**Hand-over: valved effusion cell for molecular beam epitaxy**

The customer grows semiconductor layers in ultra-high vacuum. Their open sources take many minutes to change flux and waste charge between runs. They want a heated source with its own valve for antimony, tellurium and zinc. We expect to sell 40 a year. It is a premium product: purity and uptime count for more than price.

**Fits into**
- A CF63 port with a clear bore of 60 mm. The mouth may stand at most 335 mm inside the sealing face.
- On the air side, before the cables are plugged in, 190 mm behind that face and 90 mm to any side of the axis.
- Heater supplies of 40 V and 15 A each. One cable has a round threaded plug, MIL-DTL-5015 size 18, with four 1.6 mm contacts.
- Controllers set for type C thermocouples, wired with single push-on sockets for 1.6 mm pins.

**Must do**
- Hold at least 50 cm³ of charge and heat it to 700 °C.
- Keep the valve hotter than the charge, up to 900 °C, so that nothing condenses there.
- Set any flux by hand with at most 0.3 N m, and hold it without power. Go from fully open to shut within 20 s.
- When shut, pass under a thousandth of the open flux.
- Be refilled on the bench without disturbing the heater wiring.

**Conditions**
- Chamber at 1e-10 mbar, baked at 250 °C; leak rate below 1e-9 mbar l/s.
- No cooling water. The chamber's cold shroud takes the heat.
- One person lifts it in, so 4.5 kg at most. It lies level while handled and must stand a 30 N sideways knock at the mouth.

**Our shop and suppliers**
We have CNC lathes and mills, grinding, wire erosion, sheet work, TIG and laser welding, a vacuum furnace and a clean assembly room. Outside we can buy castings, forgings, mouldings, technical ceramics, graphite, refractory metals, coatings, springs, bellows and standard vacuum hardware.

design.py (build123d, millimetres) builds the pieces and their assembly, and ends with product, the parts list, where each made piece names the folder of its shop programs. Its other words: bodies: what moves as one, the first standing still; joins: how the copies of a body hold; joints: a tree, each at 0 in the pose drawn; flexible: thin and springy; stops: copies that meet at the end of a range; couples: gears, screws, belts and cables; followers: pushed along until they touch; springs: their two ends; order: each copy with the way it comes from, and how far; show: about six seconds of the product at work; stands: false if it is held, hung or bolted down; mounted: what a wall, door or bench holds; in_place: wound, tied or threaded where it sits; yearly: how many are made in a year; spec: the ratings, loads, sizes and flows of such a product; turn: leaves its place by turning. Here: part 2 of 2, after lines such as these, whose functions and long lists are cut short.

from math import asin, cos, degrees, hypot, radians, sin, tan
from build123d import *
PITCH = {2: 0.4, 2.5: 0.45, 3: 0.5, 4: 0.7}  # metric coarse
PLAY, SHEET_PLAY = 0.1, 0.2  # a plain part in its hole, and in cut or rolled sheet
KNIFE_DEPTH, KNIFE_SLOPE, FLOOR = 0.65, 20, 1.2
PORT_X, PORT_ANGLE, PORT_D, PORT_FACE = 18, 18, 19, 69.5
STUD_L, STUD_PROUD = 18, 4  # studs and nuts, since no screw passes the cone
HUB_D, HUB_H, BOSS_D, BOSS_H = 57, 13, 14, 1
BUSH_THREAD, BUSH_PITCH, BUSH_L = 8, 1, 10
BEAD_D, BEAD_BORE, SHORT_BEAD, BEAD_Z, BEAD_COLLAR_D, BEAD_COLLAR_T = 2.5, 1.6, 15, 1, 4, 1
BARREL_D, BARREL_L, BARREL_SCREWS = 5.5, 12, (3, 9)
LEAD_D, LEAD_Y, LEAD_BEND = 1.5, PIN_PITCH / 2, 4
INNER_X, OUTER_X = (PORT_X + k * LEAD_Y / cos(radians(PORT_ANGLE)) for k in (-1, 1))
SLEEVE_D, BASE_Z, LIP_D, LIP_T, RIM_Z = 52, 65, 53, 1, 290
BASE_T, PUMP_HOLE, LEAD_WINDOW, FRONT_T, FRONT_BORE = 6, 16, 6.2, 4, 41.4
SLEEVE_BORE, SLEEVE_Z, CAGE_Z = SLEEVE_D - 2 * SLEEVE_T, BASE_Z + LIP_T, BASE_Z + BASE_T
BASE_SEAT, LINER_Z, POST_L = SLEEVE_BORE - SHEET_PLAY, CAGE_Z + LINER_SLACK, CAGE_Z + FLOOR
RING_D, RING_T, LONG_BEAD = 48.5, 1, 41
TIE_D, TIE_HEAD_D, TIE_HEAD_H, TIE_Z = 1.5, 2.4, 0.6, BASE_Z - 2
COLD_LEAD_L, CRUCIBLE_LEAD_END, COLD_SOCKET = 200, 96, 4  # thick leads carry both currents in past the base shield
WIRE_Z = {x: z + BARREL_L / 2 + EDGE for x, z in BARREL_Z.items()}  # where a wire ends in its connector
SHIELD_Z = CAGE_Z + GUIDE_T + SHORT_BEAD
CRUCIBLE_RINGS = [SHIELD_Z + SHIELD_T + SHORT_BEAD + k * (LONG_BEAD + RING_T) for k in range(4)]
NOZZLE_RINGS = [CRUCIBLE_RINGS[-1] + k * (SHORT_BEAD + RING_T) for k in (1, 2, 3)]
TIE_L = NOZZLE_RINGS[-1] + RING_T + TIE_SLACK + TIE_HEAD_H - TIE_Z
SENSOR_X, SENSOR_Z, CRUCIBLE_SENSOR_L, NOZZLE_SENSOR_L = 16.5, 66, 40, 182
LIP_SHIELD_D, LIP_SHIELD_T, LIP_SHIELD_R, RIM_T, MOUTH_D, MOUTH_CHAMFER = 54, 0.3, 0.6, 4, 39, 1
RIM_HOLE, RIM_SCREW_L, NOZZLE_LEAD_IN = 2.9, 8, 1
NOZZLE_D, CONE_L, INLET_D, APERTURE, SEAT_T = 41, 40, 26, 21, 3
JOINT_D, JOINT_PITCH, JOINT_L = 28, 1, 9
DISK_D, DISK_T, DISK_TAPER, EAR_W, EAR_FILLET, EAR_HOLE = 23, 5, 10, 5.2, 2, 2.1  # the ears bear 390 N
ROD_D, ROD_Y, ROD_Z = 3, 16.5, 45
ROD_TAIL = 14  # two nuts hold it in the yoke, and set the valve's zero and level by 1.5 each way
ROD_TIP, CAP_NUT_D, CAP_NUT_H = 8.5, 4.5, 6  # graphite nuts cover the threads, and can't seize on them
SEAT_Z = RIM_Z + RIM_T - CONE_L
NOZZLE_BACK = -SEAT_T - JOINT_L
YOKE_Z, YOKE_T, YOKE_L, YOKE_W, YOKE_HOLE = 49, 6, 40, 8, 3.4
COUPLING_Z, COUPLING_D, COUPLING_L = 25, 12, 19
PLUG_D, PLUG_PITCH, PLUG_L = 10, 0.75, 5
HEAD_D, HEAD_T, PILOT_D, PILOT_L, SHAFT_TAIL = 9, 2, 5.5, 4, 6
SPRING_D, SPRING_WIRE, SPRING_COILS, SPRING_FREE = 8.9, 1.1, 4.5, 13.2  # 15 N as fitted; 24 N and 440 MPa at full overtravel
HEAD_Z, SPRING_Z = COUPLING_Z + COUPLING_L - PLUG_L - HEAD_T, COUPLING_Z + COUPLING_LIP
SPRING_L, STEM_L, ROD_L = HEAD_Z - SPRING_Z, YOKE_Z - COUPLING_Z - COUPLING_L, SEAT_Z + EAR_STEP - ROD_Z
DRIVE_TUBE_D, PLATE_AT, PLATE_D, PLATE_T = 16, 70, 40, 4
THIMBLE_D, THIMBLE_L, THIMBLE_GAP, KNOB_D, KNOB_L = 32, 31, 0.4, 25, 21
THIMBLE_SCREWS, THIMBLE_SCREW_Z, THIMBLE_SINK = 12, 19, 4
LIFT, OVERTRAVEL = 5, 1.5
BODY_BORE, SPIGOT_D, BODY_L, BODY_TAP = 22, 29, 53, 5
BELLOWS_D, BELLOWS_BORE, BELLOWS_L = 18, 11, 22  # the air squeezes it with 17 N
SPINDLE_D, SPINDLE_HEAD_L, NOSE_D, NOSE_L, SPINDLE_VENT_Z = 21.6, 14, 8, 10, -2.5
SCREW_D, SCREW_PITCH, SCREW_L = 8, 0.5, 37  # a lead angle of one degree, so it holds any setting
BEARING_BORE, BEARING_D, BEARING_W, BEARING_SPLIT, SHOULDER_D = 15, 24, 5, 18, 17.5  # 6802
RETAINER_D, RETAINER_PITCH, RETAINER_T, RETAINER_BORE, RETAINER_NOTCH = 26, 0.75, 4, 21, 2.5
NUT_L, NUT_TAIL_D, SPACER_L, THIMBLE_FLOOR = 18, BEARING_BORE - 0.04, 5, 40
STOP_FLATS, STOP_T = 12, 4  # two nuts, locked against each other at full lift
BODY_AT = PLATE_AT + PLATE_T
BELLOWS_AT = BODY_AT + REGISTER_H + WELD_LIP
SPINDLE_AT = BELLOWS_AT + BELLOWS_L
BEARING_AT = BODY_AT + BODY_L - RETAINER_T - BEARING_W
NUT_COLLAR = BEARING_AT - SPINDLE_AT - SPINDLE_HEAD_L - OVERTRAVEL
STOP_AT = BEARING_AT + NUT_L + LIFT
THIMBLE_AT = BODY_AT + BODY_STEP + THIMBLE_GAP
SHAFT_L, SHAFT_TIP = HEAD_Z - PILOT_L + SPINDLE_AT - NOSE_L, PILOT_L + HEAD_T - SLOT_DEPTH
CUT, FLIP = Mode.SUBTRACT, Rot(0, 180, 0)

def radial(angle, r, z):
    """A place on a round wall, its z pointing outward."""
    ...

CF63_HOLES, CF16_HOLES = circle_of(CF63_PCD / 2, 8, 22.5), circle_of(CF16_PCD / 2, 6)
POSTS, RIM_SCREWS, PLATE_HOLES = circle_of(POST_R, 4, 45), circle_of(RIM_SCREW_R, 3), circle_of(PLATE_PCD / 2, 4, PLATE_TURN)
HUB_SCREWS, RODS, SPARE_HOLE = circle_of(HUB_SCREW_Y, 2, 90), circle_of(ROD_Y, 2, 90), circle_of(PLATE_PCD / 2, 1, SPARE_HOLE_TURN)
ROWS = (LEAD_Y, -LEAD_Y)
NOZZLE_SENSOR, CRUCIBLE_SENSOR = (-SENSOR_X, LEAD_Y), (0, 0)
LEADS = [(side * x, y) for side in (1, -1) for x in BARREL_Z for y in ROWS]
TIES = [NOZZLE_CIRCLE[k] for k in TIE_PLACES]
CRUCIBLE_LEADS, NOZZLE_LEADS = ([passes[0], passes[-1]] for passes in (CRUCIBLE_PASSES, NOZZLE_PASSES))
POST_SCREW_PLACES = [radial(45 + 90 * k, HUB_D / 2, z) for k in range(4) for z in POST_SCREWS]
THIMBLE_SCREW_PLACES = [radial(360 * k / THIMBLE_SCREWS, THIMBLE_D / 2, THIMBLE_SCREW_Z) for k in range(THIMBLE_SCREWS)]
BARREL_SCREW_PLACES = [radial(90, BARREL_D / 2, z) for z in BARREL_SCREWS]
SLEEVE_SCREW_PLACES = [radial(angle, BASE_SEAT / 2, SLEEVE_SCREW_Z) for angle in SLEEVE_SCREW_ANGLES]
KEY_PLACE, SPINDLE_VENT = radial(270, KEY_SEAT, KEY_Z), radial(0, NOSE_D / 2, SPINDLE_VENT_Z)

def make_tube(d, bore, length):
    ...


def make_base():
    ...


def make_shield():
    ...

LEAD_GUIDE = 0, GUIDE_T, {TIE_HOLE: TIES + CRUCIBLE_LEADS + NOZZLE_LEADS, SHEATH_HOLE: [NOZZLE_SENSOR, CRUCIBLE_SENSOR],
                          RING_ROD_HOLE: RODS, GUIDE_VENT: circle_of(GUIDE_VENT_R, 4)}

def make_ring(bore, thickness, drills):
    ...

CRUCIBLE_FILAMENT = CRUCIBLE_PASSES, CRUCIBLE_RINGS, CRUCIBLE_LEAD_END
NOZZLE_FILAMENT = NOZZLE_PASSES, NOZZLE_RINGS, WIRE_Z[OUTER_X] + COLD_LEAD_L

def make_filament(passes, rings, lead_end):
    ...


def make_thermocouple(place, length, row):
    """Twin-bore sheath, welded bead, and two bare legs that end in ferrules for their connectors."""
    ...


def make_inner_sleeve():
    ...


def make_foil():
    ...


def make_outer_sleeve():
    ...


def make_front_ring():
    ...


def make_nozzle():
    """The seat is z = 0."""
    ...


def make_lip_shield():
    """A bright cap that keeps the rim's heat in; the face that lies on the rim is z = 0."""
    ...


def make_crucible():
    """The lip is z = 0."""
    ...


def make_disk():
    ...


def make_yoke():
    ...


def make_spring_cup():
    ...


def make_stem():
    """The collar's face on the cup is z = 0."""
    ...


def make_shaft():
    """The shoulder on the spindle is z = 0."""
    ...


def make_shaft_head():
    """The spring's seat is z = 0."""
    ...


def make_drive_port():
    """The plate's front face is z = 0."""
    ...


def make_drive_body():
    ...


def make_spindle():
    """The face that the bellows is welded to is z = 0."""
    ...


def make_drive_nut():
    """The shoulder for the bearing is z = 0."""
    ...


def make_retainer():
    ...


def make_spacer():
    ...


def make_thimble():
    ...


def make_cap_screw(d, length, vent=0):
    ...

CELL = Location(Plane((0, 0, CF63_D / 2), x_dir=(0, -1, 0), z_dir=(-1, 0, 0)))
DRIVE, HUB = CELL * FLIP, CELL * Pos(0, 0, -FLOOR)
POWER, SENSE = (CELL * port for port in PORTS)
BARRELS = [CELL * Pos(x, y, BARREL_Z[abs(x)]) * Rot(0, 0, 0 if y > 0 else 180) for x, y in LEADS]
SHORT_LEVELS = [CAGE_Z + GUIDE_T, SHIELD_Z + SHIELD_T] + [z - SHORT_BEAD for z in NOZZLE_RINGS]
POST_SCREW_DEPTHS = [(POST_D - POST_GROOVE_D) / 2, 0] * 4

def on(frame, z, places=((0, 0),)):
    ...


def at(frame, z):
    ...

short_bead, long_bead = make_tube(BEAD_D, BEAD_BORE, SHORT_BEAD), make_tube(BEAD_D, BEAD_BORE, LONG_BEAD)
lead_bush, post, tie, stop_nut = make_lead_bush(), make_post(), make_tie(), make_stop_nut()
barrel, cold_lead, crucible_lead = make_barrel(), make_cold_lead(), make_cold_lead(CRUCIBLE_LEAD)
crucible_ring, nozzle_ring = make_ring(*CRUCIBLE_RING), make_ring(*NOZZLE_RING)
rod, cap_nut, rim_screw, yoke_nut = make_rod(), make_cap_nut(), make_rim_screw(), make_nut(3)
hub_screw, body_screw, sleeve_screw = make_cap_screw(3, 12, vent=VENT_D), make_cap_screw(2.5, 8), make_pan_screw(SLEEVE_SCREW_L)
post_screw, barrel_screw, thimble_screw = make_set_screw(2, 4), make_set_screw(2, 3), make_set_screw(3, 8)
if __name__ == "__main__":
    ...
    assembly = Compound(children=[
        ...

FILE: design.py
        *[place * lead_bush for place in on(CELL, BEAD_Z, LEADS)],  # Lead bush
        *[CELL * Pos(x, y, BEAD_Z + SHORT_BEAD) * short_bead for x, y in LEADS if abs(x) == OUTER_X],  # Lead bead
        *[place * barrel for place in BARRELS],  # Barrel connector
        *[place * radial(90, LEAD_D / 2 + 3, z) * barrel_screw for place in BARRELS for z in BARREL_SCREWS],  # Barrel screw
        *[place * post for place in on(HUB, 0, POSTS)],  # Post
        *[HUB * at(place, -depth) * post_screw for place, depth in zip(POST_SCREW_PLACES, POST_SCREW_DEPTHS)],  # Post screw
        at(CELL, BASE_Z) * make_base(),  # Base plate-1
        at(CELL, CAGE_Z) * make_ring(*LEAD_GUIDE),  # Lead guide-1
        at(CELL, SHIELD_Z) * make_shield(),  # Base shield-1
        *[place * tie for place in on(CELL, TIE_Z, TIES)],  # Tie wire
        *[place * short_bead for z in SHORT_LEVELS for place in on(CELL, z, TIES)],  # Short spacer
        *[place * long_bead for z in CRUCIBLE_RINGS[:-1] for place in on(CELL, z + RING_T, TIES)],  # Long spacer
        *[at(CELL, z) * crucible_ring for z in CRUCIBLE_RINGS],  # Crucible ring
        *[at(CELL, z) * nozzle_ring for z in NOZZLE_RINGS],  # Nozzle ring
        *[place * cold_lead for place in on(CELL, WIRE_Z[OUTER_X], NOZZLE_LEADS)],  # Cold lead
        *[CELL * Pos(0, y) * crucible_lead for y in ROWS],  # Crucible cold lead
        CELL * make_filament(*CRUCIBLE_FILAMENT),  # Crucible filament-1
        CELL * make_filament(*NOZZLE_FILAMENT),  # Nozzle filament-1
        CELL * make_thermocouple(NOZZLE_SENSOR, NOZZLE_SENSOR_L, LEAD_Y),  # Nozzle thermocouple-1
        CELL * make_thermocouple(CRUCIBLE_SENSOR, CRUCIBLE_SENSOR_L, -LEAD_Y),  # Crucible thermocouple-1
        at(CELL, LINER_Z) * make_inner_sleeve(),  # Inner sleeve-1
        at(CELL, LINER_Z) * make_foil(),  # Foil shield-1
        at(CELL, SLEEVE_Z) * make_outer_sleeve(),  # Outer sleeve-1
        *[at(CELL, BASE_Z) * at(place, (SLEEVE_D - BASE_SEAT) / 2) * sleeve_screw for place in SLEEVE_SCREW_PLACES],  # Sleeve screw
        at(CELL, RIM_Z - FRONT_T) * make_front_ring(),  # Front ring-1
        at(CELL, SEAT_Z) * make_nozzle(),  # Nozzle-1
        at(CELL, SEAT_Z - SEAT_T) * make_crucible(),  # Crucible-1
        at(CELL, RIM_Z + RIM_T) * Rot(180, 0, 0) * make_lip_shield(),  # Lip shield-1
        *[place * rim_screw for place in on(CELL, RIM_Z + RIM_T + LIP_SHIELD_T, RIM_SCREWS)],  # Rim screw
        at(CELL, SEAT_Z) * make_disk(),  # Valve disk-1
        *[place * cap_nut for place in on(CELL, SEAT_Z + DISK_T, RODS)],  # Disk nut
        *[place * rod for place in on(CELL, ROD_Z, RODS)],  # Valve rod
        at(CELL, YOKE_Z) * make_yoke(),  # Yoke-1
        *[place * FLIP * yoke_nut for place in on(CELL, YOKE_Z, RODS)],  # Yoke nut
        *[place * yoke_nut for place in on(CELL, YOKE_Z + YOKE_T, RODS)],  # Setting nut
        at(CELL, COUPLING_Z + COUPLING_L) * make_stem(),  # Stem-1
        at(CELL, COUPLING_Z) * make_spring_cup(),  # Spring cup-1
        at(CELL, SPRING_Z) * make_tube(SPRING_D, SPRING_D - 2 * SPRING_WIRE, SPRING_L),  # Spring-1
        at(CELL, HEAD_Z) * make_shaft_head(),  # Shaft head-1
        at(CELL, HEAD_Z - PILOT_L - SHAFT_L) * make_shaft(),  # Shaft-1
        at(DRIVE, PLATE_AT) * make_drive_port(),  # Drive port-1
        at(DRIVE, BELLOWS_AT) * make_tube(BELLOWS_D, BELLOWS_BORE, BELLOWS_L),  # Bellows-1
        at(DRIVE, SPINDLE_AT) * make_spindle(),  # Spindle-1
        at(DRIVE, SPINDLE_AT) * KEY_PLACE * make_cap_screw(3, 6),  # Key screw-1
        at(DRIVE, BODY_AT) * make_drive_body(),  # Drive body-1
        *[place * FLIP * body_screw for place in on(DRIVE, PLATE_AT, PLATE_HOLES)],  # Body screw
        at(DRIVE, BEARING_AT) * make_drive_nut(),  # Drive nut-1
        at(DRIVE, BEARING_AT) * make_tube(BEARING_SPLIT - PLAY, BEARING_BORE, BEARING_W),  # Bearing inner ring-1
        at(DRIVE, BEARING_AT) * make_tube(BEARING_D, BEARING_SPLIT + PLAY, BEARING_W),  # Bearing outer ring-1
        at(DRIVE, BEARING_AT + BEARING_W) * make_retainer(),  # Retainer-1
        at(DRIVE, BEARING_AT + BEARING_W) * make_spacer(),  # Bearing spacer-1
        *[at(DRIVE, z) * stop_nut for z in (STOP_AT, STOP_AT + STOP_T)],  # Stop nut
        at(DRIVE, THIMBLE_AT) * make_thimble(),  # Thimble-1
        *[at(DRIVE, THIMBLE_AT) * at(place, 8 - (THIMBLE_D - NUT_TAIL_D) / 2) * thimble_screw for place in THIMBLE_SCREW_PLACES],  # Thimble screw
    ])


def made(folder, material, finish, *threads):
    return {"folder": folder, "material": material, "finish": finish, "threads": list(threads)}


def thread(male, d, z0, z1, pitch=None, xy=(0, 0)):
    return {"male": male, "d": d, "pitch": pitch or PITCH[d], "from": [*xy, z0], "to": [*xy, z1]}


def copies(name, last, first=1):
    return [f"{name}-{k}" for k in range(first, last + 1)]


def spot(frame, z, x=0, y=0):
    return list((frame * Pos(x, y, z)).position)


def way(frame, z=1):
    return list((frame * Pos(0, 0, z)).position - frame.position)


def put(names, source=None, travel=30):
    step = {"put": [names] if isinstance(names, str) else names}
    return step | {"from": source, "travel": travel} if source else step


def screw_in(name, places, travel):
    return [put(f"{name}-{k}", way(place), travel) for k, place in enumerate(places, 1)]


def sideways(names, first, length, up):
    """Brought in from above or below, then moved along its axis."""
    return {"put": names, "path": [[length * v for v in first], [0, 0, 60 * up]]}


def feedthrough(k, port, cover):
    """Brazed as a unit and bolted on; its leads are strung on the bench and plugged on from the vacuum side."""
    out, four, six, these = way(port), (4 * k, 4 * k - 3), (6 * k, 6 * k - 5), slice(4 * k - 4, 4 * k)
    nuts = [{"put": [nut], "path": [way(port, STUD_PROUD + 0.5), list(Vector(spot(port, 0, x, y)) - port.position)]}
            for nut, (x, y) in zip(copies("Port nut", *six), CF16_HOLES)]
    return [{"group": f"feedthrough {k}", "steps": [put(f"Neck-{k}"), put(f"Seal ring-{k}", out), put(f"Insulator-{k}", out),
                                                    put(copies("Pin cap", *four), out), put(PIN_COPIES[these], out, 80), put(cover, out, 40)]},
            put(copies("Port stud", *six), out), put(f"Gasket-{k}", out, 20), put(f"@feedthrough {k}", out), *nuts,
            {"group": f"leads {k}", "steps": [put(LEAD_COPIES[these]), put(copies("Port bead", *four), out, 65),
                                              put(f"Lead centrer-{k}", out), put(copies("Pin socket", *four), out)]},
            put(f"@leads {k}", way(port, -1), 80)]


STEEL, TANTALUM, MOLY, GRAPHITE, PBN, ALUMINA = "stainless steel 304L", "tantalum", "molybdenum", "graphite", "ceramic PBN", "ceramic Al2O3"
KOVAR = "nickel alloy Kovar"
BRIGHT, WHITE, DARK = "stainless steel", "white ceramic", "black graphite"
FRONT, REAR = way(CELL), way(DRIVE)
TURN = 360 / SCREW_PITCH  # degrees of the thimble for one millimetre
LEAD_COPIES = [f"{ring} {use} lead-{k}" for use in ("power", "sensor") for ring in ("Inner", "Outer") for k in (1, 2)]
PIN_COPIES = copies("Power pin", 4) + copies("Positive sensor pin", 2) + copies("Negative sensor pin", 2)
CAGE = [["Nozzle ring-3"], copies("Short spacer", 15, 13), ["Nozzle ring-2"], copies("Short spacer", 12, 10), ["Nozzle ring-1"],
        copies("Short spacer", 9, 7), ["Crucible ring-4"], copies("Long spacer", 9, 7), ["Crucible ring-3"], copies("Long spacer", 6, 4),
        ["Crucible ring-2"], copies("Long spacer", 3), ["Crucible ring-1"], copies("Short spacer", 6, 4), ["Base shield-1"],
        copies("Short spacer", 3), ["Lead guide-1"], ["@base"]]

product = {
    "name": "Valved effusion cell",
    "yearly": 40,
    "pieces": {
        "Main flange": made("main_flange", STEEL, BRIGHT),
        "Side port": made("side_port", STEEL, BRIGHT),
        "Neck": made("neck", STEEL, BRIGHT),
        "Seal ring": made("seal_ring", KOVAR, BRIGHT),
        "Pin cap": made("pin_cap", KOVAR, BRIGHT),
        "Insulator": made("insulator", ALUMINA, WHITE),
        "Connector shell": made("shell", STEEL, BRIGHT),
        "Pin guard": made("guard", STEEL, BRIGHT),
        "Power pin": made("power_pin", MOLY, BRIGHT),
        "Inner power lead": made("inner_power_lead", MOLY, BRIGHT),
        "Outer power lead": made("outer_power_lead", MOLY, BRIGHT),
        "Port bead": made("port_bead", ALUMINA, WHITE),
        "Lead centrer": made("centrer", ALUMINA, WHITE),
        "Hub": made("hub", STEEL, BRIGHT, thread(False, BUSH_THREAD, FLOOR, HUB_H + BOSS_H, BUSH_PITCH)),
        "Guide bush": made("guide_bush", GRAPHITE, DARK, thread(True, BUSH_THREAD, 0, -BUSH_L, BUSH_PITCH)),
        "Lead bush": made("lead_bush", ALUMINA, WHITE),
        "Lead bead": made("short_bead", ALUMINA, WHITE),
        "Short spacer": made("short_bead", ALUMINA, WHITE),
        "Long spacer": made("long_bead", ALUMINA, WHITE),
        "Barrel connector": made("barrel", MOLY, BRIGHT),
        "Cold lead": made("cold_lead", TANTALUM, BRIGHT),
        "Crucible cold lead": made("crucible_lead", TANTALUM, BRIGHT),
        "Post": made("post", MOLY, BRIGHT),
        "Base plate": made("base", TANTALUM, BRIGHT),
        "Lead guide": made("lead_guide", PBN, WHITE),
        "Base shield": made("shield", TANTALUM, BRIGHT),
        "Tie wire": made("tie", TANTALUM, BRIGHT),
        "Crucible ring": made("crucible_ring", PBN, WHITE),
        "Nozzle ring": made("nozzle_ring", PBN, WHITE),
        "Crucible filament": made("crucible_filament", TANTALUM, BRIGHT) | {"flexible": True},  # 4.6 ohms hot: 350 W at 40 V
        "Nozzle filament": made("nozzle_filament", TANTALUM, BRIGHT) | {"flexible": True},  # 2.85 ohms hot: 410 W at 12 A; 1000 C takes 370
        "Inner sleeve": made("inner_sleeve", TANTALUM, BRIGHT),
        "Foil shield": made("foil", TANTALUM, BRIGHT),
        "Outer sleeve": made("outer_sleeve", TANTALUM, BRIGHT),
        "Front ring": made("front_ring", TANTALUM, BRIGHT, *[thread(False, 2.5, 0, FRONT_T, xy=xy) for xy in RIM_SCREWS]),
        "Nozzle": made("nozzle", GRAPHITE, DARK, thread(False, JOINT_D, NOZZLE_BACK, -SEAT_T, JOINT_PITCH)),
        "Lip shield": made("lip_shield", TANTALUM, BRIGHT),
        "Crucible": made("crucible", GRAPHITE, DARK, thread(True, JOINT_D, 0, -JOINT_L, JOINT_PITCH)),
        "Rim screw": made("rim_screw", MOLY, BRIGHT, thread(True, 2.5, 0, -RIM_SCREW_L)),
        "Valve disk": made("disk", GRAPHITE, DARK),
        "Disk nut": made("cap_nut", GRAPHITE, DARK, thread(False, 2, 0, CAP_NUT_H)),
        "Valve rod": made("rod", MOLY, BRIGHT, thread(True, 3, 0, ROD_TAIL), thread(True, 2, ROD_L, ROD_L + ROD_TIP)),
        "Yoke": made("yoke", MOLY, BRIGHT, thread(False, 4, 0, YOKE_T)),  # yoke and nuts grow as the rods do, and stay tight
        "Stem": made("stem", STEEL, BRIGHT, thread(True, PLUG_D, 0, -PLUG_L, PLUG_PITCH), thread(True, 4, STEM_L, STEM_L + YOKE_T + 1)),
        "Spring cup": made("spring_cup", STEEL, BRIGHT, thread(False, PLUG_D, COUPLING_L, COUPLING_L - PLUG_L - 1, PLUG_PITCH)),
        "Shaft head": made("shaft_head", MOLY, BRIGHT, thread(False, 3, -PILOT_L, HEAD_T)),
        "Shaft": made("shaft", STEEL, BRIGHT, thread(True, 3, 0, -SHAFT_TAIL), thread(True, 3, SHAFT_L, SHAFT_L + SHAFT_TIP)),
        "Drive port": made("drive_port", STEEL, BRIGHT),
        "Bellows": made("bellows", "stainless steel 316L", BRIGHT),
        "Spindle": made("spindle", STEEL, BRIGHT, thread(False, 3, -NOSE_L, SHAFT_TAIL + 1 - NOSE_L),
                        thread(True, SCREW_D, SPINDLE_HEAD_L, SPINDLE_HEAD_L + SCREW_L, SCREW_PITCH)),
        "Drive body": made("drive_body", STEEL, BRIGHT, thread(False, RETAINER_D, BODY_L, BODY_L - RETAINER_T - 1, RETAINER_PITCH)),
        "Drive nut": made("drive_nut", "bronze CuSn12", "bronze", thread(False, SCREW_D, -NUT_COLLAR, NUT_L, SCREW_PITCH)),
        "Stop nut": made("stop_nut", STEEL, BRIGHT, thread(False, SCREW_D, 0, STOP_T, SCREW_PITCH)),
        "Retainer": made("retainer", STEEL, BRIGHT, thread(True, RETAINER_D, 0, RETAINER_T, RETAINER_PITCH)),
        "Bearing spacer": made("spacer", STEEL, BRIGHT),
        "Thimble": made("thimble", STEEL, BRIGHT),
        "Gasket": {"bought": "CF16 gasket", "material": "copper OFHC", "finish": "copper"},
        "Spring": {"bought": f"compression spring {SPRING_WIRE} x {SPRING_D} x {SPRING_FREE}, {SPRING_COILS} active coils, Inconel X-750, aged",
                   "material": "nickel alloy 625", "finish": BRIGHT},
        "Pin socket": {"bought": "push-on crimp socket for 1.6 pins, 13 A, UHV", "material": "beryllium copper", "finish": "copper",
                       "flexible": True},
        **{name: {"bought": f"type C extension wire, bare, {size}", "material": "nickel alloy 200", "finish": BRIGHT} for name, size in {
            "Inner sensor lead": "alloy 405 (positive), 1.5", "Positive sensor pin": "alloy 405 (positive), 1.6",
            "Outer sensor lead": "alloy 426 (negative), 1.5", "Negative sensor pin": "alloy 426 (negative), 1.6"}.items()},
        **{f"{zone} thermocouple": {"bought": f"type C thermocouple in twin-bore alumina 2.5 x {length}", "material": ALUMINA, "finish": WHITE}
           for zone, length in (("Nozzle", NOZZLE_SENSOR_L), ("Crucible", CRUCIBLE_SENSOR_L))},
        **{name: {"bought": size, "material": MOLY, "finish": BRIGHT} for name, size in {
            "Yoke nut": "ISO4032 M3", "Setting nut": "ISO4032 M3", "Sleeve screw": "ISO7045 M2x4"}.items()},
        **{name: {"bought": size, "material": "stainless steel 316", "finish": BRIGHT} for name, size in {
            "Port stud": "ROD M4x18", "Port nut": "ISO4032 M4",
            "Hub screw": "ISO4762 M3x12",  # the vented kind
            "Body screw": "ISO4762 M2.5x8", "Key screw": "ISO4762 M3x6",
            "Post screw": "ISO4026 M2x4", "Barrel screw": "ISO4026 M2x3", "Thimble screw": "ISO4026 M3x8"}.items()},
        "Bearing inner ring": {"bought": "BEARING 6802"},  # the open stainless kind, dry-lubricated for the bake-out
        "Bearing outer ring": {"bought": "BEARING 6802"},
    },
    "bodies": {
        "frame": ["Main flange-1"],
        "thimble": ["Thimble-1", "Drive nut-1", "Bearing spacer-1", "Bearing inner ring-1", *copies("Thimble screw", THIMBLE_SCREWS)],
        "spindle": ["Spindle-1", "Key screw-1", "Shaft-1", "Shaft head-1", *copies("Stop nut", 2)],
        "valve": ["Valve disk-1", "Yoke-1", "Stem-1", "Spring cup-1", *copies("Valve rod", 2), *copies("Disk nut", 2),
                  *copies("Yoke nut", 2), *copies("Setting nut", 2)],
    },
    "joins": [
        *[[port, "Main flange-1", "weld"] for port in ("Drive port-1", "Side port-1", "Side port-2")],  # TIG, from the vacuum side
        ["Bellows-1", "Drive port-1", "weld"],
        *[[f"Seal ring-{k}", f"{name}-{k}", "braze"] for name in ("Neck", "Insulator") for k in (1, 2)],
        *[[cap, f"Insulator-{k}", "braze"] for k in (1, 2) for cap in copies("Pin cap", 4 * k, 4 * k - 3)],
        *[[cap, pin, "braze"] for cap, pin in zip(copies("Pin cap", 8), PIN_COPIES)],
        ["Connector shell-1", "Neck-1", "braze"], ["Pin guard-1", "Neck-2", "braze"],
        *[[socket, pin, "clamp"] for socket, pin in zip(copies("Pin socket", 8), PIN_COPIES)],  # by the socket's spring fingers
        *[[socket, lead, "crimp"] for socket, lead in zip(copies("Pin socket", 8), LEAD_COPIES)],
        *[[post, "Base plate-1", "braze"] for post in copies("Post", 4)],  # gold-nickel, below the heat that embrittles molybdenum
        # All tantalum is laser welded in a jig, under argon; liner and foil are only tacked, and free at the rear
        *[[wire, "Base plate-1", "weld"] for wire in copies("Tie wire", 3)],
        *[[lead, "Nozzle filament-1", "weld"] for lead in copies("Cold lead", 2)],
        *[[lead, "Crucible filament-1", "weld"] for lead in copies("Crucible cold lead", 2)],
        *[[sleeve, "Front ring-1", "weld"] for sleeve in ("Inner sleeve-1", "Foil shield-1", "Outer sleeve-1")],
    ],
    "joints": [
        {"name": "turn", "type": "hinge", "on": "frame", "moves": "thimble", "at": spot(DRIVE, BEARING_AT), "axis": REAR,
         "range": [-OVERTRAVEL * TURN, LIFT * TURN]},
        {"name": "stroke", "type": "slide", "on": "frame", "moves": "spindle", "at": spot(DRIVE, SPINDLE_AT), "axis": FRONT,
         "range": [-OVERTRAVEL, LIFT]},
        {"name": "lift", "type": "slide", "on": "frame", "moves": "valve", "at": spot(CELL, SEAT_Z), "axis": FRONT, "range": [0, LIFT]},
    ],
    "couples": [{"follows": "stroke", "drive": "turn", "ratio": 1 / TURN, "between": ["Spindle-1", "Drive nut-1"]}],
    "followers": [{"joint": "lift", "between": ["Stem-1", "Shaft head-1"], "toward": -1}],
    "stops": [{"joint": "stroke", "at": LIFT, "between": ["Stop nut-1", "Drive nut-1"]},
              {"joint": "stroke", "at": -OVERTRAVEL, "between": ["Spindle-1", "Drive nut-1"]},
              {"joint": "lift", "at": 0, "between": ["Valve disk-1", "Nozzle-1"]}],
    "springs": [{"copy": "Spring-1", "from": ["valve", spot(CELL, SPRING_Z)], "to": ["spindle", spot(CELL, HEAD_Z)]},
                {"copy": "Bellows-1", "from": ["frame", spot(DRIVE, BELLOWS_AT)], "to": ["spindle", spot(DRIVE, SPINDLE_AT)]}],
    "order": [
        put("Main flange-1"), put("Drive port-1", REAR), put("Side port-1", way(POWER)), put("Side port-2", way(SENSE)),
        put("Bellows-1", REAR), put("Spindle-1", REAR),
        *feedthrough(1, POWER, "Connector shell-1"), *feedthrough(2, SENSE, "Pin guard-1"),
        put("Hub-1", FRONT, 45), put(copies("Hub screw", 2), FRONT), put("Guide bush-1", FRONT),
        put(copies("Lead bush", 8), FRONT, 40), put(copies("Lead bead", 4), FRONT),
        put(copies("Barrel connector", 8), FRONT),
        put("Drive body-1", REAR, 70), sideways(copies("Body screw", 2), FRONT, 9, 1), sideways(copies("Body screw", 4, 3), FRONT, 9, -1),
        put("Key screw-1", way(DRIVE * KEY_PLACE), 15),
        put("Drive nut-1", REAR), put(["Bearing inner ring-1", "Bearing outer ring-1"], REAR), put("Retainer-1", REAR),
        put("Bearing spacer-1", REAR, 35), put("Stop nut-1", REAR), put("Stop nut-2", REAR),
        put("Thimble-1", REAR, 45), *screw_in("Thimble screw", [DRIVE * p for p in THIMBLE_SCREW_PLACES], 10),
        put("Shaft-1", FRONT, 140), put("Spring cup-1", FRONT), put("Spring-1", FRONT), put("Shaft head-1", FRONT),
        put("Stem-1", FRONT), put("Yoke-1", FRONT),
        {"group": "base", "steps": [put("Base plate-1"), put(copies("Post", 4), REAR)]},
        {"group": "enclosure", "steps": [
            put("Front ring-1"), *[put(f"{name}-1", REAR, 230) for name in ("Inner sleeve", "Foil shield", "Outer sleeve")]]},
        {"group": "heater", "steps": [
            put(copies("Tie wire", 3)), *[put(names, REAR, TIE_L) for names in CAGE],
            put(copies("Cold lead", 2) + copies("Crucible cold lead", 2), REAR, COLD_LEAD_L),
            {"put": ["Crucible filament-1", "Nozzle filament-1"], "in_place": "threaded"},  # each loop is bent as it is threaded
            put(["Nozzle thermocouple-1", "Crucible thermocouple-1"], REAR, NOZZLE_SENSOR_L + SENSOR_Z),
            put("@enclosure", FRONT, 230), *screw_in("Sleeve screw", [CELL * p for p in SLEEVE_SCREW_PLACES], 6)]},
        put("@heater", FRONT, 60), *screw_in("Post screw", [CELL * p for p in POST_SCREW_PLACES], 8),
        *screw_in("Barrel screw", [barrel * p for barrel in BARRELS for p in BARREL_SCREW_PLACES], 4),
        # These nuts are run on as the rods come through the base, and locked last, with the disk seated
        sideways(["Setting nut-1"], FRONT, 2, 1), sideways(["Setting nut-2"], FRONT, 2, -1), put(copies("Valve rod", 2), FRONT, 250),
        sideways(["Yoke nut-1"], REAR, 5, 1), sideways(["Yoke nut-2"], REAR, 5, -1),
        {"group": "source", "steps": [put("Nozzle-1"), put("Crucible-1", REAR)]},
        put("@source", FRONT, 200), put("Lip shield-1", FRONT), put(copies("Rim screw", 3), FRONT),
        put("Valve disk-1", FRONT, 50), put(copies("Disk nut", 2), FRONT, 50),
    ],
    "show": [{"move": {"turn": LIFT * TURN}, "seconds": 3}, {"move": {"turn": -OVERTRAVEL * TURN}, "seconds": 3},
             {"move": {"turn": 0}, "seconds": 1}],
    "stands": False,
    "mounted": ["Main flange-1"],
    "spec": {
        "mates": [["Main flange-1", "CF63 flange", spot(CELL, 0), FRONT],
                  ["Side port-1", "CF16 flange", spot(POWER, PORT_FACE), way(POWER)],
                  ["Side port-2", "CF16 flange", spot(SENSE, PORT_FACE), way(SENSE)]],
        "vacuum": ["Main flange-1", "Side port-1", "Side port-2", "Drive port-1", "Bellows-1", "Spindle-1",
                   *[copy for name in ("Gasket", "Neck", "Seal ring", "Insulator") for copy in copies(name, 2)], *copies("Pin cap", 8)],
        "wetted": ["Crucible-1", "Nozzle-1", "Valve disk-1", *copies("Disk nut", 2), *copies("Valve rod", 2)],
        "mbar": 1e-10, "bake_c": 250, "range_c": [100, 1000], "volts": 40, "watts": 760, "grams": 3650,
        "meets": ["antimony vapour", "tellurium vapour", "zinc vapour"],
        "loads": [{"joint": "turn", "newton_metres": 2}, {"on": "Crucible-1", "newtons": 4}],  # a hand at the stops; a full charge of antimony
        "work": [{"drive": "turn", "by": "hand", "out": "lift", "travel": LIFT, "newtons": 23}],
        "flows": [{"of": "vapour", "bar": 0.0001, "in": spot(CELL, SEAT_Z - CONE_L), "out": spot(CELL, RIM_Z),
                   "open": {"turn": LIFT * TURN}, "shut": {"turn": -OVERTRAVEL * TURN}}],
    },
}
